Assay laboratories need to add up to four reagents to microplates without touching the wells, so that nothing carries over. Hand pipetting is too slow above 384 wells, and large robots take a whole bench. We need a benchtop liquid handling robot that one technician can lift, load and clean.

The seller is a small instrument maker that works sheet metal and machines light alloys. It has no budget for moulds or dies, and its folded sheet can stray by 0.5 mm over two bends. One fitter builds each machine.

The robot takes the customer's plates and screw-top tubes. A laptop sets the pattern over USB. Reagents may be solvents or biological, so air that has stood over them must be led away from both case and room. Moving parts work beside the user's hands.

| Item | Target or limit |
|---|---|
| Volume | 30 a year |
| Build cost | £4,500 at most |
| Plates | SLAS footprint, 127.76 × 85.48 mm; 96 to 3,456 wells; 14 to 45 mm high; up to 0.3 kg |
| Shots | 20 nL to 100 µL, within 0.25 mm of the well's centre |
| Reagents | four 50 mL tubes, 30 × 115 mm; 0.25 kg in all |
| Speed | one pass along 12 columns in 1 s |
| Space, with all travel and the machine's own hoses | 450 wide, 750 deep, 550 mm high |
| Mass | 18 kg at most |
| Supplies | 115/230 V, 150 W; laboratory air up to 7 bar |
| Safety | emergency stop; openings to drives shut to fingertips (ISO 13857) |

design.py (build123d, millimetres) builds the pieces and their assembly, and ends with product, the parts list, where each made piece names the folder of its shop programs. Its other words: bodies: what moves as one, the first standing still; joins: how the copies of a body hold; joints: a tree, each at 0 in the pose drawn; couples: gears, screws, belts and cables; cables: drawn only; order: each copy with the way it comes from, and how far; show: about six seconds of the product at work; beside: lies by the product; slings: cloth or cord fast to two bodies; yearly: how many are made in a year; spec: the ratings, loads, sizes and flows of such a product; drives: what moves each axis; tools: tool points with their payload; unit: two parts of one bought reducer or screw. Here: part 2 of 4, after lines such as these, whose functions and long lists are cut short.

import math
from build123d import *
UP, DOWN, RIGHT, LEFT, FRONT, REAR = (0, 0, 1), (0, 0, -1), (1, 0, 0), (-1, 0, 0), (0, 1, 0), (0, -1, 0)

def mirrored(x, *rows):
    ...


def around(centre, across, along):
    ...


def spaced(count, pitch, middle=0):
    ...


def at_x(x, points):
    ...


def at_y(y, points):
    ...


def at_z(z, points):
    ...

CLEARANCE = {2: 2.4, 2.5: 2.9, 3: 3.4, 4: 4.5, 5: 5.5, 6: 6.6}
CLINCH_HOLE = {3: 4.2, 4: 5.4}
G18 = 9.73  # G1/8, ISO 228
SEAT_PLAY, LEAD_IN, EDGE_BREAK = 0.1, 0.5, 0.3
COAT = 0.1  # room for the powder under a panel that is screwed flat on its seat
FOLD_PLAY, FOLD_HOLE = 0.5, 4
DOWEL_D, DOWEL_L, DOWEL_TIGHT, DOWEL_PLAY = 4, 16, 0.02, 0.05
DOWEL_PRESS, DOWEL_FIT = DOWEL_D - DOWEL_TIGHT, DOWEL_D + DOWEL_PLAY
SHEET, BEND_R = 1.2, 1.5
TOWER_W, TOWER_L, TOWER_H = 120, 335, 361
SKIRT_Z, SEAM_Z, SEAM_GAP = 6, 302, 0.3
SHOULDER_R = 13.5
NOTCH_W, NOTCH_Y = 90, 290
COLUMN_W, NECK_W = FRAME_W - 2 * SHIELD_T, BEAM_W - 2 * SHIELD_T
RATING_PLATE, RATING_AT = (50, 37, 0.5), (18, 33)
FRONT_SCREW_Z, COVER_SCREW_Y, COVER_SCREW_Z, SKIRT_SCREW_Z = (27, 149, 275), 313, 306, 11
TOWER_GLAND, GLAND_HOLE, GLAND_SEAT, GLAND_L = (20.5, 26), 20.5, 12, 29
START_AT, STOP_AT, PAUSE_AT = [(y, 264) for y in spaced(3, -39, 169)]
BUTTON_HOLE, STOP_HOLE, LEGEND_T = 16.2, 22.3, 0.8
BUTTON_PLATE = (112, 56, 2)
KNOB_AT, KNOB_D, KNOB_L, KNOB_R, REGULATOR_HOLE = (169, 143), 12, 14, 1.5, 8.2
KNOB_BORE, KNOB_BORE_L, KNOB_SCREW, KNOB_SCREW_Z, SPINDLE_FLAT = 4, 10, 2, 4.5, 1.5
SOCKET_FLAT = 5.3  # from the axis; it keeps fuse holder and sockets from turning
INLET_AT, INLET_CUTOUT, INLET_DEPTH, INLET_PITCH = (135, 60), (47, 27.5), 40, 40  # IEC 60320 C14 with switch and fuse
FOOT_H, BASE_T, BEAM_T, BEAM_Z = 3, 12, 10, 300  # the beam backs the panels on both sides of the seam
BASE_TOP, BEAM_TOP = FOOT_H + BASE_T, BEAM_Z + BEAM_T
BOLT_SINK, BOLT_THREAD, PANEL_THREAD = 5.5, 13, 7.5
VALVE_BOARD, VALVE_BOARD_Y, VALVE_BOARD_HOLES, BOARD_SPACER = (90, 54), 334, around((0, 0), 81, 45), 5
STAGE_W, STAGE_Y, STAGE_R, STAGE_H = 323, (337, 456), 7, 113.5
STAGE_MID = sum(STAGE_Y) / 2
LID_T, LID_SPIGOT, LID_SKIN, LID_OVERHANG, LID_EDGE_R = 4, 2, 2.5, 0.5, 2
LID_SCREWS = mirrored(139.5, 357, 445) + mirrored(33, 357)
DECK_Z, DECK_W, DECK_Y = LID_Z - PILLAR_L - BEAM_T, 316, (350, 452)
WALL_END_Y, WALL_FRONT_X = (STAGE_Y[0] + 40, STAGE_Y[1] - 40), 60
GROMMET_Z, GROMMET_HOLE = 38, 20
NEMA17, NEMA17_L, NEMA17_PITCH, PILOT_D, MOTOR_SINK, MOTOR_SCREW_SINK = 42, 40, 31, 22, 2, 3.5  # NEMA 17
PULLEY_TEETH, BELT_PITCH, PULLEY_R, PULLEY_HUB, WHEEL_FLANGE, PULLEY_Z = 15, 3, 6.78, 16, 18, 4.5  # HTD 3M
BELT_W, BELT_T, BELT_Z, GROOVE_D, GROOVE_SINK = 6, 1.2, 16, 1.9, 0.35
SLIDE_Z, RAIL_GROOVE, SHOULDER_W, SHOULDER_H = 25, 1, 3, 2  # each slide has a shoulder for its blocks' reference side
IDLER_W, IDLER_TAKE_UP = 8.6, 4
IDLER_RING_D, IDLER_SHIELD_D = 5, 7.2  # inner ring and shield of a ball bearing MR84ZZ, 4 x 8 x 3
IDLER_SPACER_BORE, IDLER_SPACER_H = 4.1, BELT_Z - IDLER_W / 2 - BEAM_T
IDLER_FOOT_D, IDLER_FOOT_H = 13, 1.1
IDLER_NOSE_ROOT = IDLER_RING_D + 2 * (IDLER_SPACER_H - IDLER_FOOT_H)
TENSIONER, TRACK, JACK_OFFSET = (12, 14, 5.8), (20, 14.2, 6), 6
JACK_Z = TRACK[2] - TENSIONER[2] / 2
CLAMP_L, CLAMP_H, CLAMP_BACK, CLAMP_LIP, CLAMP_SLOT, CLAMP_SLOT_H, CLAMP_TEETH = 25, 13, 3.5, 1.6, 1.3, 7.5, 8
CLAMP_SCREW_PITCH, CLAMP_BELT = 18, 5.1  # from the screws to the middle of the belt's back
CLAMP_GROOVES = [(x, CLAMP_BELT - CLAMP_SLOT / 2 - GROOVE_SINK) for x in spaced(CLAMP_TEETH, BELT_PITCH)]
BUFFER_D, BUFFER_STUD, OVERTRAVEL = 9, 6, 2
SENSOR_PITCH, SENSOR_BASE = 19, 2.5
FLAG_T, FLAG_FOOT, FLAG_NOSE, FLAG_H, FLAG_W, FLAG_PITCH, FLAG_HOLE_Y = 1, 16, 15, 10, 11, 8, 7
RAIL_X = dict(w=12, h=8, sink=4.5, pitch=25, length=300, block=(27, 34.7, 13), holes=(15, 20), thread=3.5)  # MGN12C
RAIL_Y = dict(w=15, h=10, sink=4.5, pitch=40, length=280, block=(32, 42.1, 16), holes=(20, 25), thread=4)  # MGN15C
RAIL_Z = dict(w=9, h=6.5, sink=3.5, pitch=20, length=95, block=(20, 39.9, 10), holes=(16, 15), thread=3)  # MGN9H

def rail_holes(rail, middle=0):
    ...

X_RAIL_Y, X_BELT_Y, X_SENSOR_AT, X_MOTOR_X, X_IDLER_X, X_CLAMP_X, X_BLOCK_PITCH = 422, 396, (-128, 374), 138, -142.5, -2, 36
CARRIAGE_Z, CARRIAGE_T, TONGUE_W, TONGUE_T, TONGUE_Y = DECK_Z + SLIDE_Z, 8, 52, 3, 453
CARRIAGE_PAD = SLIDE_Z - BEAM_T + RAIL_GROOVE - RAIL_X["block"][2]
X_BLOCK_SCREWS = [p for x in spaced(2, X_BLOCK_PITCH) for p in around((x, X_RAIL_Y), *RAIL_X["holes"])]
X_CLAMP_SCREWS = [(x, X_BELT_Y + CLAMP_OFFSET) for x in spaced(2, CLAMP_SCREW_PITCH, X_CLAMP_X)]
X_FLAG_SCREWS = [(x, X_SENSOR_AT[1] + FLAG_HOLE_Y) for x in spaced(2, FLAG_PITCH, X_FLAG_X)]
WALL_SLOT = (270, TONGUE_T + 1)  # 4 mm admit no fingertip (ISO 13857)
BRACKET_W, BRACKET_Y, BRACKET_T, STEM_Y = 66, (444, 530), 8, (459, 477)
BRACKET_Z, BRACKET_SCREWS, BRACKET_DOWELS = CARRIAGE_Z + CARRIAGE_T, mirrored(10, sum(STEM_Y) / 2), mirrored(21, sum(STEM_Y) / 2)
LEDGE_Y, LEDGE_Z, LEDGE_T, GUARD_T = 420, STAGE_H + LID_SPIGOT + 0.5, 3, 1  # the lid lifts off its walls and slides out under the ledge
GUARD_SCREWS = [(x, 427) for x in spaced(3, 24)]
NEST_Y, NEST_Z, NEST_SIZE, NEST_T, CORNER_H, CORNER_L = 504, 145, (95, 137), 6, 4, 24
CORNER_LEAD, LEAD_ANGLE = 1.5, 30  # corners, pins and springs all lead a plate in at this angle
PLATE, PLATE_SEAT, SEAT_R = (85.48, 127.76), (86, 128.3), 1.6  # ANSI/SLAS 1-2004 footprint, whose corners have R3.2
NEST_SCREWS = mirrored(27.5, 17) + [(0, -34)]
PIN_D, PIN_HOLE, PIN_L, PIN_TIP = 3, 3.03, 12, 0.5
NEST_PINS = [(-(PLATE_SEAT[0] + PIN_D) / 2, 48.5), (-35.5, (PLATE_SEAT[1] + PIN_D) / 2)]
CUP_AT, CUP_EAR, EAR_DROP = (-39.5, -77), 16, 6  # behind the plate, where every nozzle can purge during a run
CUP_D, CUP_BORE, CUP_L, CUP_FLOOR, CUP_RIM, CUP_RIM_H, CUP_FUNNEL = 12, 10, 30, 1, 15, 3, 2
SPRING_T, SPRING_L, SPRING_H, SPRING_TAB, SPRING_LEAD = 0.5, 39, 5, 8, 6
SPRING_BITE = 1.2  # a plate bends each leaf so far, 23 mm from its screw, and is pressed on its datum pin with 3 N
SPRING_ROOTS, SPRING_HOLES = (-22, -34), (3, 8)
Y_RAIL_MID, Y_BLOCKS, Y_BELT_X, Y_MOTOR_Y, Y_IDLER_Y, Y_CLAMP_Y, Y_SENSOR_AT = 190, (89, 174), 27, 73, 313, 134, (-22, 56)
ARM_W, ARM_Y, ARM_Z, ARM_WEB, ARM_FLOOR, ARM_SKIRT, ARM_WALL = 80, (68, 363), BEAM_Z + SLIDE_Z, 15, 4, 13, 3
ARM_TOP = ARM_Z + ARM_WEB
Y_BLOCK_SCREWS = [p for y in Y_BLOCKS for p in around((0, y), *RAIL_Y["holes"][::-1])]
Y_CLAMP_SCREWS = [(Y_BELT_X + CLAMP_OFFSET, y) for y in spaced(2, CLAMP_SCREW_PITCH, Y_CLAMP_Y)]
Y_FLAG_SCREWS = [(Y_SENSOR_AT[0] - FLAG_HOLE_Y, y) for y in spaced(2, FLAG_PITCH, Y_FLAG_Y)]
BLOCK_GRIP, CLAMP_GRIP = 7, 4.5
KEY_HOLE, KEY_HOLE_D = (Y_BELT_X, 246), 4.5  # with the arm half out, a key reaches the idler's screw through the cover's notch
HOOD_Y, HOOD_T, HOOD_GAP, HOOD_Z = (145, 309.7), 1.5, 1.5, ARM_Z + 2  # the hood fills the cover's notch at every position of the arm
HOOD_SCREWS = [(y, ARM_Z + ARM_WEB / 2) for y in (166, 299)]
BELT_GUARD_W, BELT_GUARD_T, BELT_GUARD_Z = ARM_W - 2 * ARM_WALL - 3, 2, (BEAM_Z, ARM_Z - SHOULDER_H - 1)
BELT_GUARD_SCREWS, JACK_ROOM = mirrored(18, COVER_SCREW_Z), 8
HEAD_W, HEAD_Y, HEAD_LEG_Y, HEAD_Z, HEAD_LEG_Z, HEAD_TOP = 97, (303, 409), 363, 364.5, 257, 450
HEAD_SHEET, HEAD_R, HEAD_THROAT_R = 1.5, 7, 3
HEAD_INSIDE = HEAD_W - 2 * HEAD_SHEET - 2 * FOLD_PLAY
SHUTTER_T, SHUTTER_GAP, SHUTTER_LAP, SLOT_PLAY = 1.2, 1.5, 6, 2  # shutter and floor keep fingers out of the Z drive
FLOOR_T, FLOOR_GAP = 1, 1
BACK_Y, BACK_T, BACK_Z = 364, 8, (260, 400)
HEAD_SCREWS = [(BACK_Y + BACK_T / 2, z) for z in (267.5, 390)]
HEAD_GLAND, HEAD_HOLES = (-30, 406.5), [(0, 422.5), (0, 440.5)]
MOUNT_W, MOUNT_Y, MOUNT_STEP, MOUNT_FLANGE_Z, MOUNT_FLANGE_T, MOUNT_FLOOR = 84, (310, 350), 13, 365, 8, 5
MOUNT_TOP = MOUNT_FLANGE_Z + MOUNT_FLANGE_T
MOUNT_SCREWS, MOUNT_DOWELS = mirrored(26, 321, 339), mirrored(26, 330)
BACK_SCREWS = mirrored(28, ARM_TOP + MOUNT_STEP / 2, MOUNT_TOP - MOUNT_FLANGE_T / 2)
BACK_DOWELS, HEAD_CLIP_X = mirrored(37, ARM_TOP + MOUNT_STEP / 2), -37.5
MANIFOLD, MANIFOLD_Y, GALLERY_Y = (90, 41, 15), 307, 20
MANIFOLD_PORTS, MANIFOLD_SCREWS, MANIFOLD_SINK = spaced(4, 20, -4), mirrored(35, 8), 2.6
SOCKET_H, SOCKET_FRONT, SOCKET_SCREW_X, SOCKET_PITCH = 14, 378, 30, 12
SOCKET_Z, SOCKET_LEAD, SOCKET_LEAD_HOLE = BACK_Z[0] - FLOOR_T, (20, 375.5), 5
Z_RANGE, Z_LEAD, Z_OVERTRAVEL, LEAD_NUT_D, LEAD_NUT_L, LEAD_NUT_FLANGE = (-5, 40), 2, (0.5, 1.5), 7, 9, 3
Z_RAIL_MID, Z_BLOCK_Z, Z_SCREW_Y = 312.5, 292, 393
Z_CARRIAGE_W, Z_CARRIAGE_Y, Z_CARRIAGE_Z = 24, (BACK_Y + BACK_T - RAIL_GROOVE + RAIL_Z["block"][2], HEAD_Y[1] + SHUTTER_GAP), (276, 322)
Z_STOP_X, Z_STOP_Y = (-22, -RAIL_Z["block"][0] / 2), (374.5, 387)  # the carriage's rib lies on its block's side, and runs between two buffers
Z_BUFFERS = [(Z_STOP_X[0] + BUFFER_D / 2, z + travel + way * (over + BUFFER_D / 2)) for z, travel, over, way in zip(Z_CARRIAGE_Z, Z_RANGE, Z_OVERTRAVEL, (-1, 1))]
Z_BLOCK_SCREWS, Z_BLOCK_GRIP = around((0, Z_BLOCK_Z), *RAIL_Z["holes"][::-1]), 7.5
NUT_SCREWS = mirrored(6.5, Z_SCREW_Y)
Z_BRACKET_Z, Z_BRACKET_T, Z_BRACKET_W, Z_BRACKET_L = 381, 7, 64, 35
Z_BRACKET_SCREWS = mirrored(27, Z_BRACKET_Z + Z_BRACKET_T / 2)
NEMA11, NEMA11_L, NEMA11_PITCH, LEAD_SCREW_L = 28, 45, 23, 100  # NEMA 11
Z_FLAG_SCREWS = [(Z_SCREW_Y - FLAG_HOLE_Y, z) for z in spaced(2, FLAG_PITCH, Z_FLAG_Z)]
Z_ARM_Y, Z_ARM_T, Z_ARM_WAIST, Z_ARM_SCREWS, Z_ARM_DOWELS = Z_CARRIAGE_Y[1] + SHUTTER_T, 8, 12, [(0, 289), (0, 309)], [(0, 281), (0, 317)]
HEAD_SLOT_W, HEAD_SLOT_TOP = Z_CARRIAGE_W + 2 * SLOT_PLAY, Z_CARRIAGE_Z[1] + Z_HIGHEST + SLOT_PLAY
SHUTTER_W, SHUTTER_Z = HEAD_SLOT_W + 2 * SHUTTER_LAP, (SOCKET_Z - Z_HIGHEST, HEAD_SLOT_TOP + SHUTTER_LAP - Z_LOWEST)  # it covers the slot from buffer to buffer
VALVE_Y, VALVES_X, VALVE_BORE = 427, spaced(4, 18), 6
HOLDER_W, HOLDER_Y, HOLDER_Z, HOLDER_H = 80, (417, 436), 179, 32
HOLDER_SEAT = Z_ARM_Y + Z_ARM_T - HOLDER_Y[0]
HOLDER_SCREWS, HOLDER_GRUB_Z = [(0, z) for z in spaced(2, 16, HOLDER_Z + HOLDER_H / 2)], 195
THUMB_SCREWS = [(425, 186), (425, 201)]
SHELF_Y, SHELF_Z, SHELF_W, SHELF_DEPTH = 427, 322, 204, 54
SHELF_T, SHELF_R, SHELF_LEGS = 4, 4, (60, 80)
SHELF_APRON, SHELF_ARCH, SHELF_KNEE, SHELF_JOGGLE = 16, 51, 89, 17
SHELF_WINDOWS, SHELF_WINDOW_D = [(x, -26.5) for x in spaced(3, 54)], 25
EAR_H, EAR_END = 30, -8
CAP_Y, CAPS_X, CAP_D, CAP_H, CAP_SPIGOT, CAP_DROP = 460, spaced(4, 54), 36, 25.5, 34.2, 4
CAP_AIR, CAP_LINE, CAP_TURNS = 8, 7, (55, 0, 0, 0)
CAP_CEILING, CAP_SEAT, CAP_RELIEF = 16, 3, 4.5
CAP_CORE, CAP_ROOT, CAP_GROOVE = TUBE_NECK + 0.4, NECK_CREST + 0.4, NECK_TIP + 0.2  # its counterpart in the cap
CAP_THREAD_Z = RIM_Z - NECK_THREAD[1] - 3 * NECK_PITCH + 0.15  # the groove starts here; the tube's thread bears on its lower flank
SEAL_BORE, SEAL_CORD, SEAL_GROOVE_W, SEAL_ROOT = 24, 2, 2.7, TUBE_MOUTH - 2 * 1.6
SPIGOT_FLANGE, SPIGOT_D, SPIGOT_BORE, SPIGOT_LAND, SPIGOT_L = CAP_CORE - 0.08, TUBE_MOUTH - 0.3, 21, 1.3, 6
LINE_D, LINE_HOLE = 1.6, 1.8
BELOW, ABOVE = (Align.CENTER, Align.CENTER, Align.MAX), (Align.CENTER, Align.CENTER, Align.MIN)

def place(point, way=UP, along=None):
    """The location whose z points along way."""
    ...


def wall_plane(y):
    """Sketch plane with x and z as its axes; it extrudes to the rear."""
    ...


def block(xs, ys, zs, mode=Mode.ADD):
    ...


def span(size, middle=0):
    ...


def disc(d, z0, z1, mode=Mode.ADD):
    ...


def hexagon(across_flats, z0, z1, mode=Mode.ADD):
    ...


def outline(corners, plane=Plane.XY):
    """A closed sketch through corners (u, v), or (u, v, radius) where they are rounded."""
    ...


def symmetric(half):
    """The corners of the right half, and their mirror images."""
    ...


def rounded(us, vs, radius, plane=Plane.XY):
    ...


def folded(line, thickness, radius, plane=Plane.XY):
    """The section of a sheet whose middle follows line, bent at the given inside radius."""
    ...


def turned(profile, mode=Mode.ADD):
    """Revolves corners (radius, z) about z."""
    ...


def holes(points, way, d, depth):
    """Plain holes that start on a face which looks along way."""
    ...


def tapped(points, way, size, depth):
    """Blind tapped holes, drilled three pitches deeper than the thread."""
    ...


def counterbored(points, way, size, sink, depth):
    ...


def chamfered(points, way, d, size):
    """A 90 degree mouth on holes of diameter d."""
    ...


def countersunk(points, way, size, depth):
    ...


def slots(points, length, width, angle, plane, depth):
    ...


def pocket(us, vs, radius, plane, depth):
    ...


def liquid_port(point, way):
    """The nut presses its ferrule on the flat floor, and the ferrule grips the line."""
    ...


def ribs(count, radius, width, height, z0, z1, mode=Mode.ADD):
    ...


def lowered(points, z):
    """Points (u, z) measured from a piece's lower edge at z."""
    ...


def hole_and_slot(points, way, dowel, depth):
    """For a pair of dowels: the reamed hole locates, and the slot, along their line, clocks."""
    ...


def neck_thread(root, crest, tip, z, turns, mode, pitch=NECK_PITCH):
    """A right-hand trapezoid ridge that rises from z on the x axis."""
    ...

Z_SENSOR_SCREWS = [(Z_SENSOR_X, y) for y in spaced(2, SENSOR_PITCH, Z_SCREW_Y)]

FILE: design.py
def make_cover_cheek():
    """Welded over the top cover's front end, one each side of the arm."""
    height = TOWER_H - SEAM_Z
    with BuildPart() as cheek:
        extrude(outline([(NOTCH_W / 2, 0, 1), (TOWER_W / 2, 0), (TOWER_W / 2, height, SHOULDER_R), (NOTCH_W / 2, height)], Plane.XZ), SHEET / 2, both=True)
    return cheek.part


def make_button_plate():
    """Clamped behind the shell by the three buttons' nuts; it spreads a blow on the stop. Origin: the stop's axis."""
    length, width, thickness = BUTTON_PLATE
    with BuildPart() as plate:
        extrude(rounded(span(length), span(width), 6), thickness)
        holes([(y - STOP_AT[0], 0, 0) for y, z in (START_AT, PAUSE_AT)], DOWN, BUTTON_HOLE + 0.4, thickness)
        holes([(0, 0, 0)], DOWN, STOP_HOLE, thickness)
    return plate.part


def make_rating_plate():
    with BuildPart() as plate:
        extrude(rounded(span(RATING_PLATE[0]), span(RATING_PLATE[1]), 2.5), RATING_PLATE[2])
    return plate.part


def make_pressure_knob():
    r = KNOB_D / 2
    with BuildPart() as knob:
        turned([(0, 0), (r - LEAD_IN, 0), (r, LEAD_IN), (r, KNOB_L, KNOB_R), (0, KNOB_L)])
        holes([(0, 0, 0)], DOWN, KNOB_BORE, KNOB_BORE_L)
        holes([(r, 0, KNOB_SCREW_Z)], RIGHT, KNOB_SCREW, r)
    return knob.part


# ================================================================ Stage

def stage_wall(way):
    """Half of the stage's wall. Origin: lower edge, middle of the long outer face; the ends run along way."""
    mid, reach = (STAGE_W - SHEET) / 2, STAGE_MID - STAGE_Y[0] - SEAM_GAP / 2
    extrude(folded([(-mid, way * reach), (-mid, way * SHEET / 2), (mid, way * SHEET / 2), (mid, way * reach)], SHEET, STAGE_R - SHEET), STAGE_H - LID_T - SKIRT_Z)
    holes([(-STAGE_W / 2, way * (WALL_END_Y[0] - STAGE_Y[0]), SKIRT_SCREW_Z - SKIRT_Z)], LEFT, FOLD_HOLE, STAGE_W)


def make_stage_rear_wall():
    with BuildPart() as wall:
        stage_wall(1)
        pocket(span(NECK_W + 3), (-5, BASE_TOP + SEAM_GAP - SKIRT_Z), 1, Plane.XZ, SHEET)
        holes([(0, 0, GROMMET_Z - SKIRT_Z)], REAR, GROMMET_HOLE, SHEET)
    return wall.part


def make_stage_front_wall():
    with BuildPart() as wall:
        stage_wall(-1)
        pocket(span(WALL_SLOT[0]), span(WALL_SLOT[1], BRACKET_Z - TONGUE_T / 2 - SKIRT_Z), 1, wall_plane(-SHEET), SHEET)
        holes([(-STAGE_W / 2, X_BELT_Y + JACK_OFFSET - STAGE_Y[1], DECK_Z + JACK_Z - SKIRT_Z)], LEFT, CLEARANCE[3], SHEET)  # for the key that tensions the belt
        holes(at_y(0, mirrored(WALL_FRONT_X, SKIRT_SCREW_Z - SKIRT_Z)), FRONT, CLEARANCE[3], SHEET)
    return wall.part


def make_stage_lid():
    """Its spigot holds the walls' upper edges. Origin: middle of the underside."""
    depth, inset, top = STAGE_Y[1] - STAGE_Y[0], 2 * (SHEET + FOLD_PLAY + COAT), LID_SPIGOT + LID_T
    with BuildPart() as lid:
        extrude(rounded(span(STAGE_W + 2 * LID_OVERHANG), span(depth + 2 * LID_OVERHANG), STAGE_R + LID_OVERHANG, Plane.XY.offset(LID_SPIGOT)), LID_T)
        fillet(lid.edges().group_by(Axis.Z)[-1], LID_EDGE_R)
        extrude(rounded(span(STAGE_W - inset), span(depth - inset), STAGE_R - SHEET), LID_SPIGOT)
        chamfer(lid.edges().group_by(Axis.Z)[0], EDGE_BREAK)
        pocket(span(260), (-30, depth / 2 - 8), 10, Plane.XY.offset(top - LID_SKIN), top - LID_SKIN)
        countersunk([(x, y - STAGE_MID, top) for x, y in LID_SCREWS], UP, 3, top)
    return lid.part


def make_x_carriage():
    """Rides on two blocks and reaches out through the front wall with a thin tongue. Origin: underside, on the nest's centre line, at the rear panel."""
    wing, side = X_BLOCK_PITCH - 2, X_RAIL_Y + RAIL_X["block"][0] / 2
    pad = (side - RAIL_X["block"][0] - 0.5, side + SHOULDER_W)
    with BuildPart() as carriage:
        extrude(outline(symmetric([(16, X_SENSOR_AT[1] - 4, 3), (16, pad[0], 7), (wing, pad[0], 3), (wing, pad[1], 2), (TONGUE_W / 2, pad[1], 4.5), (TONGUE_W / 2, STEM_Y[1], 3)])), CARRIAGE_T)
        extrude(outline(symmetric([(wing, pad[0], 3), (wing, pad[1], 2)])), -CARRIAGE_PAD - SHOULDER_H)
        block(span(2 * wing), (pad[0], side), (-CARRIAGE_PAD - SHOULDER_H, -CARRIAGE_PAD), Mode.SUBTRACT)
        block(span(TONGUE_W), (TONGUE_Y, STEM_Y[1]), (0, CARRIAGE_T - TONGUE_T), Mode.SUBTRACT)
        counterbored(at_z(CARRIAGE_T, X_BLOCK_SCREWS), UP, 3, CARRIAGE_T + CARRIAGE_PAD - BLOCK_GRIP, CARRIAGE_T + CARRIAGE_PAD)
        counterbored(at_z(CARRIAGE_T, X_CLAMP_SCREWS), UP, 3, CARRIAGE_T - CLAMP_GRIP, CARRIAGE_T)
        holes(at_z(CARRIAGE_T, X_FLAG_SCREWS), UP, 3, CARRIAGE_T)
        holes(at_z(CARRIAGE_T, BRACKET_SCREWS), UP, CLEARANCE[4], TONGUE_T)
        hole_and_slot(at_z(CARRIAGE_T, BRACKET_DOWELS), UP, DOWEL_D, TONGUE_T)
    return carriage.part


def make_nest_bracket():
    """Dowelled on the carriage's tongue, it carries nest and drip guard. Origin: its seat, on the nest's centre line, at the rear panel."""
    top, ledge = NEST_Z - BRACKET_Z, LEDGE_Z - BRACKET_Z
    side_view = [(STEM_Y[0], 0), (STEM_Y[1], 0), (STEM_Y[1], top - BRACKET_T), (BRACKET_Y[1], top - BRACKET_T), (BRACKET_Y[1], top), (BRACKET_Y[0], top),
                 (BRACKET_Y[0], ledge + LEDGE_T), (LEDGE_Y, ledge + LEDGE_T), (LEDGE_Y, ledge), (STEM_Y[0], ledge)]
    with BuildPart() as bracket:
        extrude(outline(side_view, Plane.YZ), BRACKET_W / 2, both=True)
        pocket(span(40), (STEM_Y[1] + 6, BRACKET_Y[1] - 8), 7, Plane.XY.offset(top), BRACKET_T)
        tapped(at_z(0, BRACKET_SCREWS), DOWN, 4, 10.5)
        holes(at_z(0, BRACKET_DOWELS), DOWN, DOWEL_PRESS, DOWEL_L - TONGUE_T + 2)
        holes([(x, NEST_Y + y, top) for x, y in NEST_SCREWS[:2]], UP, 3, BRACKET_T)
        tapped([(x, NEST_Y + y, top) for x, y in NEST_SCREWS[2:]], UP, 3, 8)
        holes(at_z(ledge, GUARD_SCREWS), DOWN, 3, LEDGE_T)
    return bracket.part


def make_drip_guard():
    """Origin: underside of its foot, on the nest's centre line, at the rear panel."""
    back = BRACKET_Y[0] - GUARD_T / 2
    with BuildPart() as guard:
        extrude(folded([(LEDGE_Y, GUARD_T / 2), (back, GUARD_T / 2), (back, NEST_Z - LEDGE_Z - LEDGE_T - SEAM_GAP)], GUARD_T, GUARD_T, Plane.YZ), BRACKET_W / 2, both=True)
        holes(at_z(0, GUARD_SCREWS), DOWN, CLEARANCE[3], GUARD_T)
    return guard.part


SPRING_X, SPRING_Y = [size - seat / 2 - SPRING_BITE for size, seat in zip(PLATE, PLATE_SEAT)]
SPRING_PLACES = [place((SPRING_ROOTS[0], -SPRING_Y, NEST_T / 2), UP, RIGHT), place((SPRING_X, SPRING_ROOTS[1], NEST_T / 2), UP, FRONT)]
SPRING_SCREWS = [where * place((x, 0, 0), REAR) for where in SPRING_PLACES for x in SPRING_HOLES]


def make_nest():
    """Seat for a microplate, whose four corners lead it in, with an ear for the waste cup. Origin: middle of the underside."""
    (x, y), top = [v / 2 for v in NEST_SIZE], NEST_T + CORNER_H
    pad_x, pad_y, ramp, ear = x - CUP_EAR, y - CORNER_L, 5, CUP_AT[1] - CUP_EAR / 2
    quarter = [(pad_x - ramp, SPRING_Y, 7), (pad_x, y, 3), (x, y, 3), (x, pad_y, 3), (SPRING_X, pad_y - ramp, 7)]
    corners = symmetric(quarter + [(u, -v, r) for u, v, r in quarter[::-1]])
    at = corners.index((-pad_x, -y, 3))
    corners[at:at + 2] = [(-pad_x, -y, 7), (-pad_x, ear, 6), (-x, ear, 6)]
    lead_h = CORNER_LEAD / math.tan(math.radians(LEAD_ANGLE))
    with BuildPart() as nest:
        extrude(outline(corners), top)
        pocket(span(PLATE_SEAT[0]), span(PLATE_SEAT[1]), SEAT_R, Plane.XY.offset(top), CORNER_H)
        extrude(rounded(span(PLATE_SEAT[0]), span(PLATE_SEAT[1]), SEAT_R, Plane.XY.offset(top - lead_h)), lead_h, taper=-LEAD_ANGLE, mode=Mode.SUBTRACT)
        block(span(2 * (pad_x + 8)), span(2 * y), (NEST_T, top), Mode.SUBTRACT)
        block(span(2 * x), span(2 * (pad_y + 8)), (NEST_T, top), Mode.SUBTRACT)
        block(span(2 * x), (ear, -y), (NEST_T, top), Mode.SUBTRACT)
        extrude(rounded(span(CUP_EAR, CUP_AT[0]), span(CUP_EAR, CUP_AT[1]), 6), -EAR_DROP)
        holes(at_z(NEST_T, [CUP_AT]), UP, CUP_D + 2 * SEAT_PLAY, NEST_T + EAR_DROP)
        countersunk(at_z(NEST_T, NEST_SCREWS), UP, 3, NEST_T)
        holes(at_z(0, NEST_PINS), DOWN, PIN_HOLE, NEST_T)
        for screw_place in SPRING_SCREWS:
            tapped([screw_place.position], Plane(screw_place).z_dir, 2, 5)
    return nest.part


def make_waste_cup():
    """Hangs by its rim in the nest's ear, and lifts out to be emptied. Origin: under the rim."""
    r, bore, rim = CUP_D / 2, CUP_BORE / 2, CUP_RIM / 2
    with BuildPart() as cup:
        turned([(0, -CUP_L), (r - LEAD_IN, -CUP_L), (r, LEAD_IN - CUP_L), (r, 0), (rim, 0), (rim, CUP_RIM_H), (bore + CUP_FUNNEL, CUP_RIM_H), (bore, CUP_RIM_H - CUP_FUNNEL),
                (bore, CUP_FLOOR - CUP_L), (0, CUP_FLOOR - CUP_L)])
    return cup.part


def make_plate_spring():
    """Leaf on the nest's edge; its tab pushes the plate into the far corner. Origin: root, inner face, mid height."""
    knee, slope = NEST_T / 2 + 2, math.radians(LEAD_ANGLE)
    with BuildPart() as spring:
        extrude(folded([(-SPRING_T / 2, 0), (-SPRING_T / 2, knee), (-SPRING_T / 2 - SPRING_LEAD * math.sin(slope), knee + SPRING_LEAD * math.cos(slope))], SPRING_T, 4 * SPRING_T,
                       Plane.YZ.offset(SPRING_L - SPRING_TAB)), SPRING_TAB)
        block((0, SPRING_L), (-SPRING_T, 0), span(SPRING_H))
        holes([(x, 0, 0) for x in SPRING_HOLES], FRONT, CLEARANCE[2], SPRING_T)
    return spring.part


# ================================================================ Pieces that the belt axes share

def make_belt_clamp():
    """The belt slides into its slot from below, and eight teeth lie in its grooves. Origin: top face, between its screws."""
    slot, mouth = span(CLAMP_SLOT, CLAMP_BELT), span(CLAMP_SLOT + 2 * LEAD_IN, CLAMP_BELT)
    with BuildPart() as clamp:
        block(span(CLAMP_L), (-CLAMP_BACK, slot[1] + CLAMP_LIP), (-CLAMP_H, 0))
        holes(at_z(-CLAMP_H, CLAMP_GROOVES), DOWN, GROOVE_D, CLAMP_SLOT_H)
        extrude(outline([(mouth[0], -CLAMP_H), (mouth[1], -CLAMP_H), (slot[1], LEAD_IN - CLAMP_H), (slot[1], CLAMP_SLOT_H - CLAMP_H), (slot[0], CLAMP_SLOT_H - CLAMP_H),
                         (slot[0], LEAD_IN - CLAMP_H)], Plane.YZ), CLAMP_L / 2, both=True, mode=Mode.SUBTRACT)
        holes([(x, 0, 0) for x in spaced(2, CLAMP_SCREW_PITCH)], UP, 3, CLAMP_H)
    return clamp.part


def make_tensioner():
    """The idler's nut, which a jack screw draws along its track. Origin: top face, on the idler's axis."""
    length, width, height = TENSIONER
    with BuildPart() as tensioner:
        extrude(rounded(span(length), span(width, JACK_OFFSET / 2), 1.5), -height)
        holes([(0, 0, 0)], UP, 4, height)
        holes([(-length / 2, JACK_OFFSET, -height / 2)], LEFT, 3, length)
    return tensioner.part

def make_idler_spacer():
    """One bridges the tensioning slot, and one lies nose down under the screw's head; each nose touches only a bearing's inner ring."""
    bore, foot = IDLER_SPACER_BORE / 2, IDLER_FOOT_D / 2
    with BuildPart() as spacer:
        turned([(bore, 0), (foot, 0), (foot, IDLER_FOOT_H), (IDLER_NOSE_ROOT / 2, IDLER_FOOT_H), (IDLER_RING_D / 2, IDLER_SPACER_H), (bore, IDLER_SPACER_H)])
    return spacer.part


def make_home_flag():
    """Origin: its seat, over the blade, between its screws; the nose points along -x."""
    with BuildPart() as flag:
        extrude(folded([(FLAG_W, -FLAG_T / 2), (0, -FLAG_T / 2), (0, -FLAG_H)], FLAG_T, FLAG_T, Plane.YZ), FLAG_FOOT / 2, both=True)
        block((-FLAG_FOOT / 2 - FLAG_NOSE, -FLAG_FOOT / 2), span(FLAG_T), (-FLAG_H, -3.5))
        holes([(x, FLAG_HOLE_Y, 0) for x in spaced(2, FLAG_PITCH)], UP, CLEARANCE[3], FLAG_T)
    return flag.part


# ================================================================ Arm and head

def make_y_arm():
    """Channel over rail and belt that carries the head. Origin: its seat on the blocks, at the rear panel's middle."""
    top, side = Plane.XY.offset(ARM_WEB), -RAIL_Y["block"][0] / 2
    with BuildPart() as arm:
        block(span(ARM_W), ARM_Y, (-ARM_SKIRT, ARM_WEB))
        block(span(ARM_W - 2 * ARM_WALL), ARM_Y, (-ARM_SKIRT, 0), Mode.SUBTRACT)
        block((side - SHOULDER_W, side), ARM_Y, (-SHOULDER_H, 0))
        pocket((-34, 20), (Y_BLOCKS[0] + 18, Y_BLOCKS[1] - 18), 7, top, ARM_WEB - ARM_FLOOR)
        pocket(span(68), (Y_BLOCKS[1] + 18, HOOD_SCREWS[1][0] - 5), 7, top, ARM_WEB - ARM_FLOOR)
        counterbored(at_z(ARM_WEB, Y_BLOCK_SCREWS), UP, 3, ARM_WEB - BLOCK_GRIP, ARM_WEB)
        counterbored(at_z(ARM_WEB, Y_CLAMP_SCREWS), UP, 3, ARM_WEB - CLAMP_GRIP, ARM_WEB)
        holes(at_z(ARM_WEB, Y_FLAG_SCREWS), UP, 3, ARM_WEB)
        holes(at_z(ARM_WEB, MOUNT_SCREWS), UP, 4, ARM_WEB)
        holes(at_z(ARM_WEB, MOUNT_DOWELS), UP, DOWEL_PRESS, ARM_WEB)
        holes(at_z(ARM_FLOOR, [KEY_HOLE]), UP, KEY_HOLE_D, ARM_FLOOR)
        for x, way in zip(span(ARM_W), (LEFT, RIGHT)):
            tapped(at_x(x, lowered(HOOD_SCREWS, ARM_Z)), way, 3, PANEL_THREAD)
    return arm.part


def make_arm_hood():
    """Runs just under the top cover, so that no finger drops into its notch. Origin: lower edges, at the rear panel's middle."""
    mid, height = ARM_W / 2 + FOLD_PLAY + HOOD_T / 2, TOWER_H - SHEET - HOOD_GAP - HOOD_Z
    with BuildPart() as hood:
        extrude(folded([(-mid, 0), (-mid, height - HOOD_T / 2), (mid, height - HOOD_T / 2), (mid, 0)], HOOD_T, BEND_R, wall_plane(HOOD_Y[0])), HOOD_Y[0] - HOOD_Y[1])
        holes(at_x(-ARM_W, lowered(HOOD_SCREWS, HOOD_Z)), LEFT, FOLD_HOLE, 2 * ARM_W)
        holes(at_z(height, [KEY_HOLE]), UP, KEY_HOLE_D, HOOD_T)
    return hood.part


def make_belt_guard():
    """Screwed on the beam's end, with a notch for the jack screw's head. Origin: rear face, middle of the lower edge."""
    half, height = BELT_GUARD_W / 2, BELT_GUARD_Z[1] - BELT_GUARD_Z[0]
    notch = Y_BELT_X + JACK_OFFSET - JACK_ROOM / 2
    with BuildPart() as guard:
        extrude(outline([(-half, 0, 2), (notch, 0, 1), (notch, JACK_ROOM, 2), (half, JACK_ROOM, 1), (half, height, 2), (-half, height, 2)], Plane.XZ), -BELT_GUARD_T)
        holes(at_y(0, lowered(BELT_GUARD_SCREWS, BELT_GUARD_Z[0])), REAR, CLEARANCE[3], BELT_GUARD_T)
    return guard.part


def make_head_mount():
    """Rises through the top cover's notch. Origin: underside, at the rear panel's middle."""
    top, flange = MOUNT_TOP - ARM_TOP, MOUNT_FLANGE_Z - ARM_TOP
    with BuildPart() as mount:
        block(span(MOUNT_W), MOUNT_Y, (0, flange))
        block(span(MOUNT_W), (MOUNT_Y[1], BACK_Y), (0, MOUNT_STEP))
        block(span(HEAD_INSIDE), (HEAD_Y[0] + HEAD_SHEET + 1, BACK_Y), (flange, top))
        pocket(span(70), (MOUNT_Y[0] + 4, MOUNT_Y[1] - 4), 7, Plane.XY.offset(top), top - MOUNT_FLOOR)
        holes(at_z(0, MOUNT_SCREWS), DOWN, CLEARANCE[4], MOUNT_FLOOR)
        hole_and_slot(at_z(0, MOUNT_DOWELS), DOWN, DOWEL_D, MOUNT_FLOOR)
        tapped(at_y(BACK_Y, lowered(BACK_SCREWS, ARM_TOP)), FRONT, 4, 9.5)
        holes(at_y(BACK_Y, lowered(BACK_DOWELS, ARM_TOP)), FRONT, DOWEL_PRESS, DOWEL_L / 2 + 2)
        tapped([(x, VALVE_BOARD_Y + y, top) for x, y in VALVE_BOARD_HOLES], UP, 3, 4.8)
    return mount.part


def make_back_plate():
    """Bed of the Z axis. Origin: rear face, middle of the lower edge."""
    height = BACK_Z[1] - BACK_Z[0]
    with BuildPart() as plate:
        block(span(HEAD_INSIDE), (0, BACK_T), (0, height))
        block(span(RAIL_Z["w"] + SEAT_PLAY), (BACK_T - RAIL_GROOVE, BACK_T), (0, height), Mode.SUBTRACT)
        holes([(0, 0, z - BACK_Z[0]) for z in rail_holes(RAIL_Z, Z_RAIL_MID)], REAR, 3, BACK_T)
        holes(at_y(0, lowered(BACK_SCREWS + Z_BRACKET_SCREWS, BACK_Z[0])), REAR, CLEARANCE[4], BACK_T)
        hole_and_slot(at_y(0, lowered(BACK_DOWELS, BACK_Z[0])), REAR, DOWEL_D, BACK_T)
        holes(at_y(0, lowered(Z_BUFFERS, BACK_Z[0])), REAR, 4, BACK_T)
        tapped(at_z(0, mirrored(SOCKET_SCREW_X, BACK_T / 2)), DOWN, 3, PANEL_THREAD)
        tapped([(HEAD_CLIP_X, BACK_T / 2, height)], UP, 3, PANEL_THREAD)
        for side, way in ((-1, LEFT), (1, RIGHT)):
            tapped([(side * HEAD_INSIDE / 2, y - BACK_Y, z - BACK_Z[0]) for y, z in HEAD_SCREWS], way, 3, PANEL_THREAD)
    return plate.part


def make_z_bracket():
    """Carries the Z motor and home switch. Origin: underside, on the lead screw."""
    rear = BACK_Y + BACK_T - Z_SCREW_Y
    with BuildPart() as bracket:
        extrude(outline(symmetric([(Z_BRACKET_W / 2, rear), (Z_BRACKET_W / 2, rear + Z_BRACKET_L, 4)])), Z_BRACKET_T)
        holes([(0, 0, 0)], DOWN, PILOT_D + SEAT_PLAY, Z_BRACKET_T)
        chamfered([(0, 0, Z_BRACKET_T)], UP, PILOT_D + SEAT_PLAY, EDGE_BREAK)
        holes(at_z(0, around((0, 0), NEMA11_PITCH, NEMA11_PITCH)), DOWN, CLEARANCE[2.5], Z_BRACKET_T)
        holes([(x, y - Z_SCREW_Y, 0) for x, y in Z_SENSOR_SCREWS], DOWN, 3, Z_BRACKET_T)
        tapped(at_y(rear, lowered(Z_BRACKET_SCREWS, Z_BRACKET_Z)), REAR, 4, 9.5)
    return bracket.part


def make_z_carriage():
    """Centres the nut in its bore, and reaches out through the head cover. Origin: underside, on the lead screw."""
    (rear, front), foot = [y - Z_SCREW_Y for y in Z_CARRIAGE_Y], Z_CARRIAGE_Z[0]
    height = Z_CARRIAGE_Z[1] - foot
    with BuildPart() as carriage:
        block(span(Z_CARRIAGE_W), (rear, front), (0, height))
        block(Z_STOP_X, [y - Z_SCREW_Y for y in Z_STOP_Y], (0, height))
        holes([(0, 0, height)], UP, LEAD_NUT_D, height)
        chamfered([(0, 0, height)], UP, LEAD_NUT_D, EDGE_BREAK)
        counterbored(at_y(front, lowered(Z_BLOCK_SCREWS, foot)), FRONT, 3, front - rear - Z_BLOCK_GRIP, front - rear)
        tapped(at_y(front, lowered(Z_ARM_SCREWS, foot)), FRONT, 4, 9.2)
        holes(at_y(front, lowered(Z_ARM_DOWELS, foot)), FRONT, DOWEL_PRESS, DOWEL_L / 2 + 2)
        tapped([(x, y - Z_SCREW_Y, height) for x, y in NUT_SCREWS], UP, 3, 6)
        tapped([(Z_CARRIAGE_W / 2, y - Z_SCREW_Y, z - foot) for y, z in Z_FLAG_SCREWS], RIGHT, 3, 6)
    return carriage.part


def make_z_shutter():
    """Clamped between carriage and arm, it slides over the head cover's slot. Origin: rear face, middle of the lower edge."""
    bottom, top = SHUTTER_Z
    with BuildPart() as shutter:
        extrude(rounded(span(SHUTTER_W), (0, top - bottom), 4, Plane.XZ), -SHUTTER_T)
        holes(at_y(0, lowered(Z_ARM_SCREWS + Z_ARM_DOWELS, bottom)), REAR, CLEARANCE[4], SHUTTER_T)
    return shutter.part


def make_z_arm():
    """Hangs the valve holder from the carriage; the valves' leads pass its waist. Origin: rear face, lower end."""
    wide, slim, height = Z_CARRIAGE_W / 2, Z_ARM_WAIST / 2, Z_CARRIAGE_Z[1] - HOLDER_Z
    with BuildPart() as arm:
        extrude(outline(symmetric([(slim, 0, 2), (slim, 68, 10), (wide, 84, 10), (wide, height, 3)]), Plane.XZ), -Z_ARM_T)
        holes(at_y(0, lowered(Z_ARM_SCREWS + HOLDER_SCREWS, HOLDER_Z)), REAR, CLEARANCE[4], Z_ARM_T)
        hole_and_slot(at_y(0, lowered(Z_ARM_DOWELS, HOLDER_Z)), REAR, DOWEL_D, Z_ARM_T)
    return arm.part


def make_valve_holder():
    """Four reamed bores at twice the 9 mm well pitch. Origin: underside, amid the valves."""
    rear, front = [y - VALVE_Y for y in HOLDER_Y]
    seat = rear + HOLDER_SEAT
    with BuildPart() as holder:
        block(span(HOLDER_W), (rear, front), (0, HOLDER_H))
        block(span(Z_ARM_WAIST + SEAT_PLAY), (rear, seat), (0, HOLDER_H), Mode.SUBTRACT)
        holes([(x, 0, HOLDER_H) for x in VALVES_X], UP, VALVE_BORE, HOLDER_H)
        chamfered([(x, 0, HOLDER_H) for x in VALVES_X], UP, VALVE_BORE, LEAD_IN)
        holes([(x, front, HOLDER_GRUB_Z - HOLDER_Z) for x in VALVES_X], FRONT, 3, front)
        tapped(at_y(seat, lowered(HOLDER_SCREWS, HOLDER_Z)), REAR, 4, 9.5)
        for side, way in ((-1, LEFT), (1, RIGHT)):
            tapped([(side * HOLDER_W / 2, y - VALVE_Y, z - HOLDER_Z) for y, z in THUMB_SCREWS], way, 3, 6.7)
    return holder.part


def make_shelf():
    """Carries the reagent caps, on two legs whose ears clasp the valve holder. Origin: top face, rear face, middle."""
    t, (inner, outer), bottom = SHELF_T, SHELF_LEGS, HOLDER_Z - SHELF_Z
    ear_x, foot_y, ankle = HOLDER_W / 2 + FOLD_PLAY + t / 2, t / 2 + SHELF_JOGGLE, bottom + EAR_H
    heel = ear_x + 2 * t
    side_view = [(SHELF_DEPTH, -t / 2), (t / 2, -t / 2), (t / 2, -SHELF_KNEE), (foot_y, -SHELF_KNEE - SHELF_JOGGLE), (foot_y, bottom)]
    rear_view = [(SHELF_W / 2, 0), (SHELF_W / 2, -SHELF_APRON, 7), (outer, -SHELF_APRON, 8), (outer, ankle, 4), (outer - 24, bottom, 4), (heel, bottom),
                 (heel, ankle), (inner, ankle, 2), (inner, -SHELF_ARCH, 12)]
    with BuildPart() as shelf:
        extrude(folded(side_view, t, SHELF_R, Plane.YZ), SHELF_W / 2, both=True)
        extrude(outline(rear_view + [(-c[0], *c[1:]) for c in rear_view[::-1]], Plane.XZ), -SHELF_DEPTH, mode=Mode.INTERSECT)
        extrude(outline(symmetric([(SHELF_W / 2, 0), (SHELF_W / 2, SHELF_DEPTH, 6)])), bottom, mode=Mode.INTERSECT)
        for side in (-1, 1):
            extrude(folded([(side * heel, foot_y), (side * ear_x, foot_y), (side * ear_x, EAR_END)], t, SHELF_R, Plane.XY.offset(bottom)), EAR_H)
        holes([(-SHELF_W / 2, y - SHELF_Y, z - SHELF_Z) for y, z in THUMB_SCREWS], LEFT, CLEARANCE[3], SHELF_W)
        holes(at_y(0, SHELF_WINDOWS), REAR, SHELF_WINDOW_D, t)
        holes([(x, CAP_Y - SHELF_Y, 0) for x in CAPS_X], UP, CAP_SPIGOT + 0.4, t)
    return shelf.part


def make_reagent_cap():
    """Screws on a 50 mL tube; air comes in at one port of its top, the dip line leaves by the other. Origin: its shoulder."""
    r, spigot, core, relief = CAP_D / 2, CAP_SPIGOT / 2, CAP_CORE / 2, CAP_ROOT / 2 + 0.2
    seat, mouth = CAP_CEILING - CAP_SEAT, relief - core
    with BuildPart() as cap:
        turned([(relief, -CAP_DROP), (spigot - EDGE_BREAK, -CAP_DROP), (spigot, EDGE_BREAK - CAP_DROP), (spigot, 0), (r, 0), (r, CAP_H - LEAD_IN), (r - LEAD_IN, CAP_H), (0, CAP_H),
                (0, CAP_CEILING), (core, CAP_CEILING), (core, seat), (relief, seat), (relief, seat - CAP_RELIEF), (core, seat - CAP_RELIEF), (core, mouth - CAP_DROP)])
        neck_thread(CAP_CORE - 0.4, CAP_ROOT, CAP_GROOVE, CAP_THREAD_Z, 6, Mode.SUBTRACT)
        holes([(0, CAP_AIR, CAP_H)], UP, 5, CAP_H - CAP_CEILING)
        holes([(0, -CAP_LINE, CAP_H)], UP, LINE_HOLE, CAP_H - CAP_CEILING)
        liquid_port((0, -CAP_LINE, CAP_H), UP)
    return cap.part


def make_cap_spigot():
    """Bonded in the cap's seat. Its nose holds the O-ring in a groove, and its flange stops the tube's rim. Origin: under the flange."""
    bore, nose, root, flange = SPIGOT_BORE / 2, SPIGOT_D / 2, SEAL_ROOT / 2, SPIGOT_FLANGE / 2
    upper, lower = -SPIGOT_LAND, -SPIGOT_LAND - SEAL_GROOVE_W
    with BuildPart() as spigot:
        turned([(bore, -SPIGOT_L), (nose - LEAD_IN, -SPIGOT_L), (nose, 2 * LEAD_IN - SPIGOT_L), (nose, lower), (root, lower), (root, upper), (nose, upper), (nose, 0), (flange, 0),
                (flange, CAP_SEAT - LEAD_IN), (flange - LEAD_IN, CAP_SEAT), (bore, CAP_SEAT)])
    return spigot.part


def make_head_cover():
    """Front and both sides in one. Origin: lower edge, middle of the front face."""
    t, mid, depth = HEAD_SHEET, (HEAD_W - HEAD_SHEET) / 2, HEAD_Y[1] - HEAD_Y[0]
    leg, rise = HEAD_LEG_Y - HEAD_Y[1], HEAD_Z - HEAD_LEG_Z
    with BuildPart() as cover:
        extrude(folded([(-mid, 2 * t - depth), (-mid, -t / 2), (mid, -t / 2), (mid, 2 * t - depth)], t, HEAD_R - t), HEAD_TOP - t - HEAD_LEG_Z)
        for side in (-1, 1):
            block((side * (mid - t / 2), side * (mid + t / 2)), (t - depth, 2 * t - depth), (0, HEAD_TOP - 2 * t - HEAD_LEG_Z))
        extrude(outline([(-depth, 0), (leg, 0), (leg, rise, HEAD_THROAT_R), (-depth, rise)], Plane.YZ), HEAD_W / 2, both=True, mode=Mode.SUBTRACT)
        pocket(span(HEAD_SLOT_W), (-15, HEAD_SLOT_TOP - HEAD_LEG_Z), SLOT_PLAY, wall_plane(-t), t)
        holes([(-HEAD_W / 2, y - HEAD_Y[1], z - HEAD_LEG_Z) for y, z in HEAD_SCREWS], LEFT, FOLD_HOLE, HEAD_W)
    return cover.part


def make_head_top():
    """Top and rear of the head, welded on the cover. Origin: top face, rear face, middle."""
    t, depth, height = HEAD_SHEET, HEAD_Y[1] - HEAD_Y[0], HEAD_TOP - HEAD_Z
    with BuildPart() as top:
        extrude(folded([(depth, -t / 2), (t / 2, -t / 2), (t / 2, -height)], t, t, Plane.YZ), HEAD_W / 2, both=True)
        extrude(outline(symmetric([(HEAD_W / 2, 0), (HEAD_W / 2, depth, HEAD_R)])), -height, mode=Mode.INTERSECT)
        holes(at_y(0, lowered([HEAD_GLAND], HEAD_TOP)), REAR, GLAND_HOLE, t)
        holes(at_y(0, lowered(HEAD_HOLES, HEAD_TOP)), REAR, 4, t)
        holes([(x, MANIFOLD_Y + y - HEAD_Y[0], 0) for x, y in MANIFOLD_SCREWS], UP, CLINCH_HOLE[3], t)
    return top.part


def make_head_floor():
    """Shuts the head from below, between back plate and valve socket. Origin: underside, middle of the rear edge."""
    half, depth = HEAD_W / 2 - HEAD_SHEET - FLOOR_GAP, HEAD_Y[1] - HEAD_SHEET - FLOOR_GAP - BACK_Y
    with BuildPart() as floor:
        extrude(outline(symmetric([(half, 0, 1), (half, depth, HEAD_R - HEAD_SHEET)])), FLOOR_T)
        holes(at_z(0, mirrored(SOCKET_SCREW_X, BACK_T / 2)), DOWN, CLEARANCE[3], FLOOR_T)
        slots([(0, SOCKET_LEAD[1] - BACK_Y)], 2 * SOCKET_LEAD[0] + SOCKET_LEAD_HOLE, SOCKET_LEAD_HOLE, 0, Plane.XY.offset(FLOOR_T), FLOOR_T)  # the socket's lead passes, plug first
    return floor.part


def make_manifold():
    """One gallery feeds four ports. Origin: underside, middle of the rear face."""
    length, depth, height = MANIFOLD
    ports = [(x, depth, height / 2) for x in MANIFOLD_PORTS]
    with BuildPart() as manifold:
        block(span(length), (0, depth), (0, height))
        holes([(length / 2, GALLERY_Y, height / 2)], RIGHT, 8.8, length / 2 - MANIFOLD_PORTS[0] + 3)
        holes([(length / 2, GALLERY_Y, height / 2)], RIGHT, G18, 8)
        holes(ports, FRONT, 4.2, depth - GALLERY_Y)
        holes(ports, FRONT, 5, 6)
        counterbored(at_z(height, MANIFOLD_SCREWS), UP, 3, MANIFOLD_SINK, height)
    return manifold.part


# ================================================================ Standard parts

def shank(d, length):
    tip = 0.1 * d
    return [(0, -length), (d / 2 - tip, -length), (d / 2, tip - length)]


def make_cap_screw(d, length):
    """ISO 4762."""
    head, key = {2.5: (4.5, 2), 3: (5.5, 2.5), 4: (7, 3), 5: (8.5, 4)}[d]
    with BuildPart() as screw:
        turned(shank(d, length) + [(d / 2, 0), (head / 2, 0), (head / 2, 0.9 * d), (head / 2 - 0.1 * d, d), (0, d)])
        hexagon(key, 0.45 * d, d, Mode.SUBTRACT)
    return screw.part


def dome(d, length, head, height, rim, crown):
    turned(shank(d, length) + [(d / 2, 0), (head / 2, 0), (head / 2, rim), (0.85 * head / 2, height - 0.45 * (height - rim), 0.25 * d), (crown / 2, height), (0, height)])


def make_button_screw(d, length):
    """ISO 7380."""
    head, height, key = {3: (5.7, 1.65, 2), 4: (7.6, 2.2, 2.5), 6: (10.5, 3.3, 4)}[d]
    with BuildPart() as screw:
        dome(d, length, head, height, 0.08 * d, 1.2 * key)
        hexagon(key, 0.4 * height, height, Mode.SUBTRACT)
    return screw.part


def make_pan_screw(d, length):
    """ISO 7045, cross recess."""
    head, height = {2: (4, 1.6), 4: (8, 3.1)}[d]
    with BuildPart() as screw:
        dome(d, length, head, height, 0.4 * height, 0.55 * head)
        for across, along in ((0.5 * head, 0.2 * d), (0.2 * d, 0.5 * head)):
            block(span(across), span(along), (0.45 * height, height), Mode.SUBTRACT)
    return screw.part


def make_countersunk_screw(d, length):
    """ISO 10642."""
    with BuildPart() as screw:
        turned(shank(d, length) + [(d / 2, -0.62 * d), (1.12 * d, 0), (0, 0)])
        hexagon(2, -0.44 * d, 0, Mode.SUBTRACT)
    return screw.part


def make_set_screw(d, length):
    """ISO 4026."""
    with BuildPart() as screw:
        turned(shank(d, length) + [(d / 2, 0), (0, 0)])
        hexagon(d / 2, -d / 2, 0, Mode.SUBTRACT)
    return screw.part


def make_dowel(d, length):
    """ISO 2338 or ISO 8734."""
    with BuildPart() as dowel:
        disc(d, 0, length)
        chamfer(dowel.edges().filter_by(GeomType.CIRCLE), 0.1 * d)
    return dowel.part


def make_nut(d, across_flats, height, collar=0):
    with BuildPart() as nut:
        hexagon(across_flats, 0, height)
        if collar:
            disc(0.94 * across_flats, height, height + collar)
        disc(d, 0, height + collar, Mode.SUBTRACT)
    return nut.part


def make_datum_pin():
    r, nose = PIN_D / 2, (PIN_D - PIN_TIP) / 2 / math.tan(math.radians(LEAD_ANGLE))
    with BuildPart() as pin:
        turned([(0, 0), (r - EDGE_BREAK, 0), (r, EDGE_BREAK), (r, PIN_L - nose), (PIN_TIP / 2, PIN_L), (0, PIN_L)])
    return pin.part


def make_ring(bore, outside, height):
    with BuildPart() as ring:
        disc(outside, 0, height)
        disc(bore, 0, height, Mode.SUBTRACT)
    return ring.part


def make_clinch_nut(d):
    body, height = {3: (6.3, 1.5), 4: (7.9, 2)}[d]
    with BuildPart() as nut:
        disc(body, 0, height)
        disc(CLINCH_HOLE[d], -0.9, 0)
        disc(d, -0.9, height, Mode.SUBTRACT)
    return nut.part


def make_rod(d, length):
    with BuildPart() as rod:
        disc(d, 0, length)
    return rod.part


def make_hex_spacer(length, stud, bore):
    with BuildPart() as spacer:
        hexagon(5.5, 0, length)
        disc(3, -stud, 0)
        disc(3, length - bore, length, Mode.SUBTRACT)
    return spacer.part


def make_foot():
    with BuildPart() as foot:
        turned([(0, 0), (10, 0), (8.4, -FOOT_H), (0, -FOOT_H)])
    return foot.part


def make_cap_seal():
    with BuildPart() as seal:
        Torus((SEAL_BORE + SEAL_CORD) / 2, SEAL_CORD / 2)
    return seal.part


def make_thumb_screw():
    with BuildPart() as screw:
        turned(shank(3, 10) + [(1.5, 0), (4, 0), (4, 1.5), (6.3, 1.5), (6.3, 6, 1), (0, 6)])
        ribs(18, 6.3, 0.8, 0.35, 1.5, 6, Mode.SUBTRACT)
    return screw.part


# ================================================================ Bought drive parts

def stepper(size, length, pitch, screw, thread, corner):
    half = size / 2
    extrude(outline(symmetric([(half - corner, -half), (half, corner - half), (half, half - corner), (half - corner, half)])), -length)
    with Locations((0, 0, -length / 2)):  # the laminations lie back at the corners
        with PolarLocations(half * math.sqrt(2) - corner / math.sqrt(2), 4, 45):
            Box(3, 4 * corner, length - 18, mode=Mode.SUBTRACT)
    disc(PILOT_D, 0, 2)
    disc(5.1, 4 - length, 2, Mode.SUBTRACT)
    disc(0.6 * size + 0.4, 10 - length, -10, Mode.SUBTRACT)
    holes(at_z(0, around((0, 0), pitch, pitch)), UP, screw, thread)


def make_belt_motor():
    with BuildPart() as motor:
        stepper(NEMA17, NEMA17_L, NEMA17_PITCH, 3, 4.5, 4)
    return motor.part


def make_belt_rotor():
    with BuildPart() as rotor:
        disc(5, 4 - NEMA17_L, 20)
        disc(0.6 * NEMA17, 11 - NEMA17_L, -11)
        block((2, 3), span(5), (4, 20), Mode.SUBTRACT)
    return rotor.part


def make_z_motor():
    with BuildPart() as motor:
        stepper(NEMA11, NEMA11_L, NEMA11_PITCH, 2.5, 3.8, 2)
    return motor.part


def make_lead_screw():
    with BuildPart() as screw:
        disc(5, 4 - NEMA11_L, LEAD_SCREW_L)
        disc(0.6 * NEMA11, 11 - NEMA11_L, -11)
        chamfer(screw.edges().sort_by(Axis.Z)[-1], LEAD_IN)
    return screw.part


def make_lead_nut():
    """Origin: under its flange."""
    with BuildPart() as nut:
        disc(19, 0, LEAD_NUT_FLANGE)
        disc(LEAD_NUT_D - 0.04, -LEAD_NUT_L, 0)
        disc(5.1, -LEAD_NUT_L, LEAD_NUT_FLANGE, Mode.SUBTRACT)
        holes([(x, y - Z_SCREW_Y, 0) for x, y in NUT_SCREWS], DOWN, CLEARANCE[3], LEAD_NUT_FLANGE)
    return nut.part


def toothed_wheel(middle):
    """HTD grooves between two flanges."""
    low, high = span(BELT_W + 1, middle)
    disc(2 * PULLEY_R, low, high)
    with Locations((0, 0, middle)):
        with PolarLocations(PULLEY_R - GROOVE_SINK, PULLEY_TEETH):
            Cylinder(GROOVE_D / 2, high - low, mode=Mode.SUBTRACT)
    disc(WHEEL_FLANGE, low - 0.7, low)
    disc(WHEEL_FLANGE, high, high + 0.7)


def make_pulley():
    with BuildPart() as pulley:
        toothed_wheel(BELT_Z - PULLEY_Z)
        disc(PULLEY_HUB, 0, BELT_Z - PULLEY_Z - 4)
        disc(5, 0, BELT_Z, Mode.SUBTRACT)
        holes([(PULLEY_HUB / 2, 0, 3.5)], RIGHT, 3, PULLEY_HUB / 2)
    return pulley.part


def make_idler():
    with BuildPart() as idler:
        toothed_wheel(IDLER_W / 2)
        disc(IDLER_RING_D + 0.1, 0, IDLER_W, Mode.SUBTRACT)
        for z in (0, IDLER_W):  # the shields lie back from the rings' faces
            disc(IDLER_SHIELD_D, *span(0.6, z), Mode.SUBTRACT)
    return idler.part


def make_belt(centres):
    """Only its back: the teeth, which lie in the grooves of wheels and clamp, are left off."""
    with BuildPart() as belt:
        with BuildSketch():
            SlotCenterToCenter(centres, 2 * (PULLEY_R + BELT_T))
            SlotCenterToCenter(centres, 2 * PULLEY_R, mode=Mode.SUBTRACT)
        extrude(amount=BELT_W / 2, both=True)
    return belt.part


def rail_section(rail, play):
    half, top = rail["w"] / 2 + play, rail["h"] + play
    return outline(symmetric([(half, 0), (half, rail["h"] - 3.2 + play), (half - 0.9, rail["h"] - 2.3), (half, rail["h"] - 1.4 - play), (half, top)]), Plane.YZ)


def make_rail(rail):
    with BuildPart() as bar:
        extrude(rail_section(rail, 0), rail["length"] / 2, both=True)
        counterbored([(x, 0, rail["h"]) for x in rail_holes(rail)], UP, 3, rail["sink"], rail["h"])
    return bar.part


def make_rail_block(rail):
    width, length, height = rail["block"]
    with BuildPart() as slider:
        block(span(length - 12), span(width), (height / 4, height))
        block(span(length), span(width - 1), (height / 4, height - 0.5))  # ball returns and wipers
        extrude(rail_section(rail, 0.04), length, both=True, mode=Mode.SUBTRACT)
        holes(at_z(height, around((0, 0), *rail["holes"])), UP, 3, rail["thread"])
    return slider.part


def make_buffer():
    with BuildPart() as buffer:
        turned([(0, -BUFFER_STUD), (2, -BUFFER_STUD), (2, 0), (BUFFER_D / 2, 0), (BUFFER_D / 2, 10, 1), (0, 10)])
    return buffer.part


def make_home_switch():
    """Slotted light barrier; the flag passes along x."""
    with BuildPart() as switch:
        extrude(rounded(span(7), span(SENSOR_PITCH + 6.4), 2), SENSOR_BASE)
        block(span(7), span(12.8), (0, 11))
        block(span(7), span(5), (3.5, 11), Mode.SUBTRACT)
        holes([(0, y, 0) for y in spaced(2, SENSOR_PITCH)], DOWN, 3.2, SENSOR_BASE)
    return switch.part


# ================================================================ Bought electrical parts; a panel's outer face is z = 0

def panel_body(thread, depth):
    disc(thread, -8, 0)
    disc(thread - 1.5, -depth, -8)


def make_start_button():
    with BuildPart() as button:
        extrude(rounded(span(20), span(20), 1.5), 10)
        panel_body(16, 30)
        pocket(span(15.6), span(15.6), 1, Plane.XY.offset(10), 3)
    return button.part


def make_start_lens():
    with BuildPart() as lens:
        extrude(rounded(span(15.4), span(15.4), 1), 4)
    return lens.part


def make_pause_button():
    with BuildPart() as button:
        turned([(0, 0), (9.5, 0), (9.5, 6, 1), (7.5, 6), (7.5, 8, 1), (0, 8)])
        panel_body(16, 30)
    return button.part


def make_stop_switch():
    with BuildPart() as switch:
        turned([(0, 0), (13, 0), (13, 8, 1), (6, 8), (6, 13), (0, 13)])
        panel_body(22, 36)
    return switch.part


def make_stop_mushroom():
    with BuildPart() as mushroom:
        turned([(6.05, 10), (14.5, 10), (14.5, 17.5, 3), (6, 20, 12), (0, 20), (0, 13), (6.05, 13)])
    return mushroom.part

def make_panel_part(head, height, depth, recess=None):
    """Blanking plug, fuse holder or socket for a 12 mm hole with a flat."""
    with BuildPart() as part:
        turned([(0, 0), (head / 2, 0), (head / 2, height, 1.5), (0, height)])
        panel_body(12, depth)
        block((SOCKET_FLAT, head), span(head), (-depth, 0), Mode.SUBTRACT)
        if recess:
            block(span(recess[0]), span(recess[1]), (height - recess[2], height), Mode.SUBTRACT)
    return part.part


def make_link_socket():
    with BuildPart() as socket:
        disc(19, 0, 1.5)
        disc(16, -9, 7)
        disc(12.5, -13, -9)
        disc(12.5, 0, 7, Mode.SUBTRACT)
    return socket.part


def make_link_plug():
    with BuildPart() as plug:
        turned([(0, 0.5), (6.2, 0.5), (6.2, 7), (8, 7), (8, 2), (9.3, 2), (9.3, 8), (7.5, 8), (7.5, 24), (5.5, 25), (5.5, 32, 1), (0, 32)])
        for slant in (-30, 30):  # the coupling nut's diamond knurl
            with Locations((0, 0, 5)), PolarLocations(9.3, 18):
                Box(0.6, 0.4, 6, rotation=(slant, 0, 0), mode=Mode.SUBTRACT)
        disc(12.5, 26.5, 30.5)  # the cable clamp: a band in two halves, with a slotted screw through each ear
        extrude(rounded(span(5), span(16), 1, Plane.XY.offset(26.5)), 4)
        for side in (-1, 1):
            block(span(0.5), (side * 5.6, side * 8), (26.5, 30.5), Mode.SUBTRACT)
            with Locations(place((-2.5, side * 6, 28.5), LEFT)):
                Cylinder(1.6, 2.6, align=ABOVE)
            block((-5.1, -4.5), span(3.4, side * 6), span(0.5, 28.5), Mode.SUBTRACT)
    return plug.part


def make_mains_inlet():
    """Inlet, fuse drawer, switch and filter in one closed body."""
    length, width = INLET_CUTOUT
    with BuildPart() as inlet:
        extrude(rounded(span(length + 4), span(width + 4), 2), 3)
        extrude(rounded(span(12), span(INLET_PITCH + 9), 4), 3)
        extrude(rounded(span(length - 0.4), span(width - 0.4), 2), -INLET_DEPTH)
        extrude(outline([(-6, -12, 1), (-6, 12, 1), (-17, 12), (-22, 7), (-22, -7), (-17, -12)], Plane.XY.offset(3)), -16, mode=Mode.SUBTRACT)
        for x, y in ((-12, -7), (-16, 0), (-12, 7)):
            block(span(4, x), span(2, y), (-13, 1))
        extrude(rounded((-3, 6), span(22), 1, Plane.XY.offset(3)), 1)
        extrude(rounded((10, 21), span(18), 1, Plane.XY.offset(3)), 3)
        holes([(0, y, 0) for y in spaced(2, INLET_PITCH)], DOWN, CLEARANCE[3], 3)
    return inlet.part
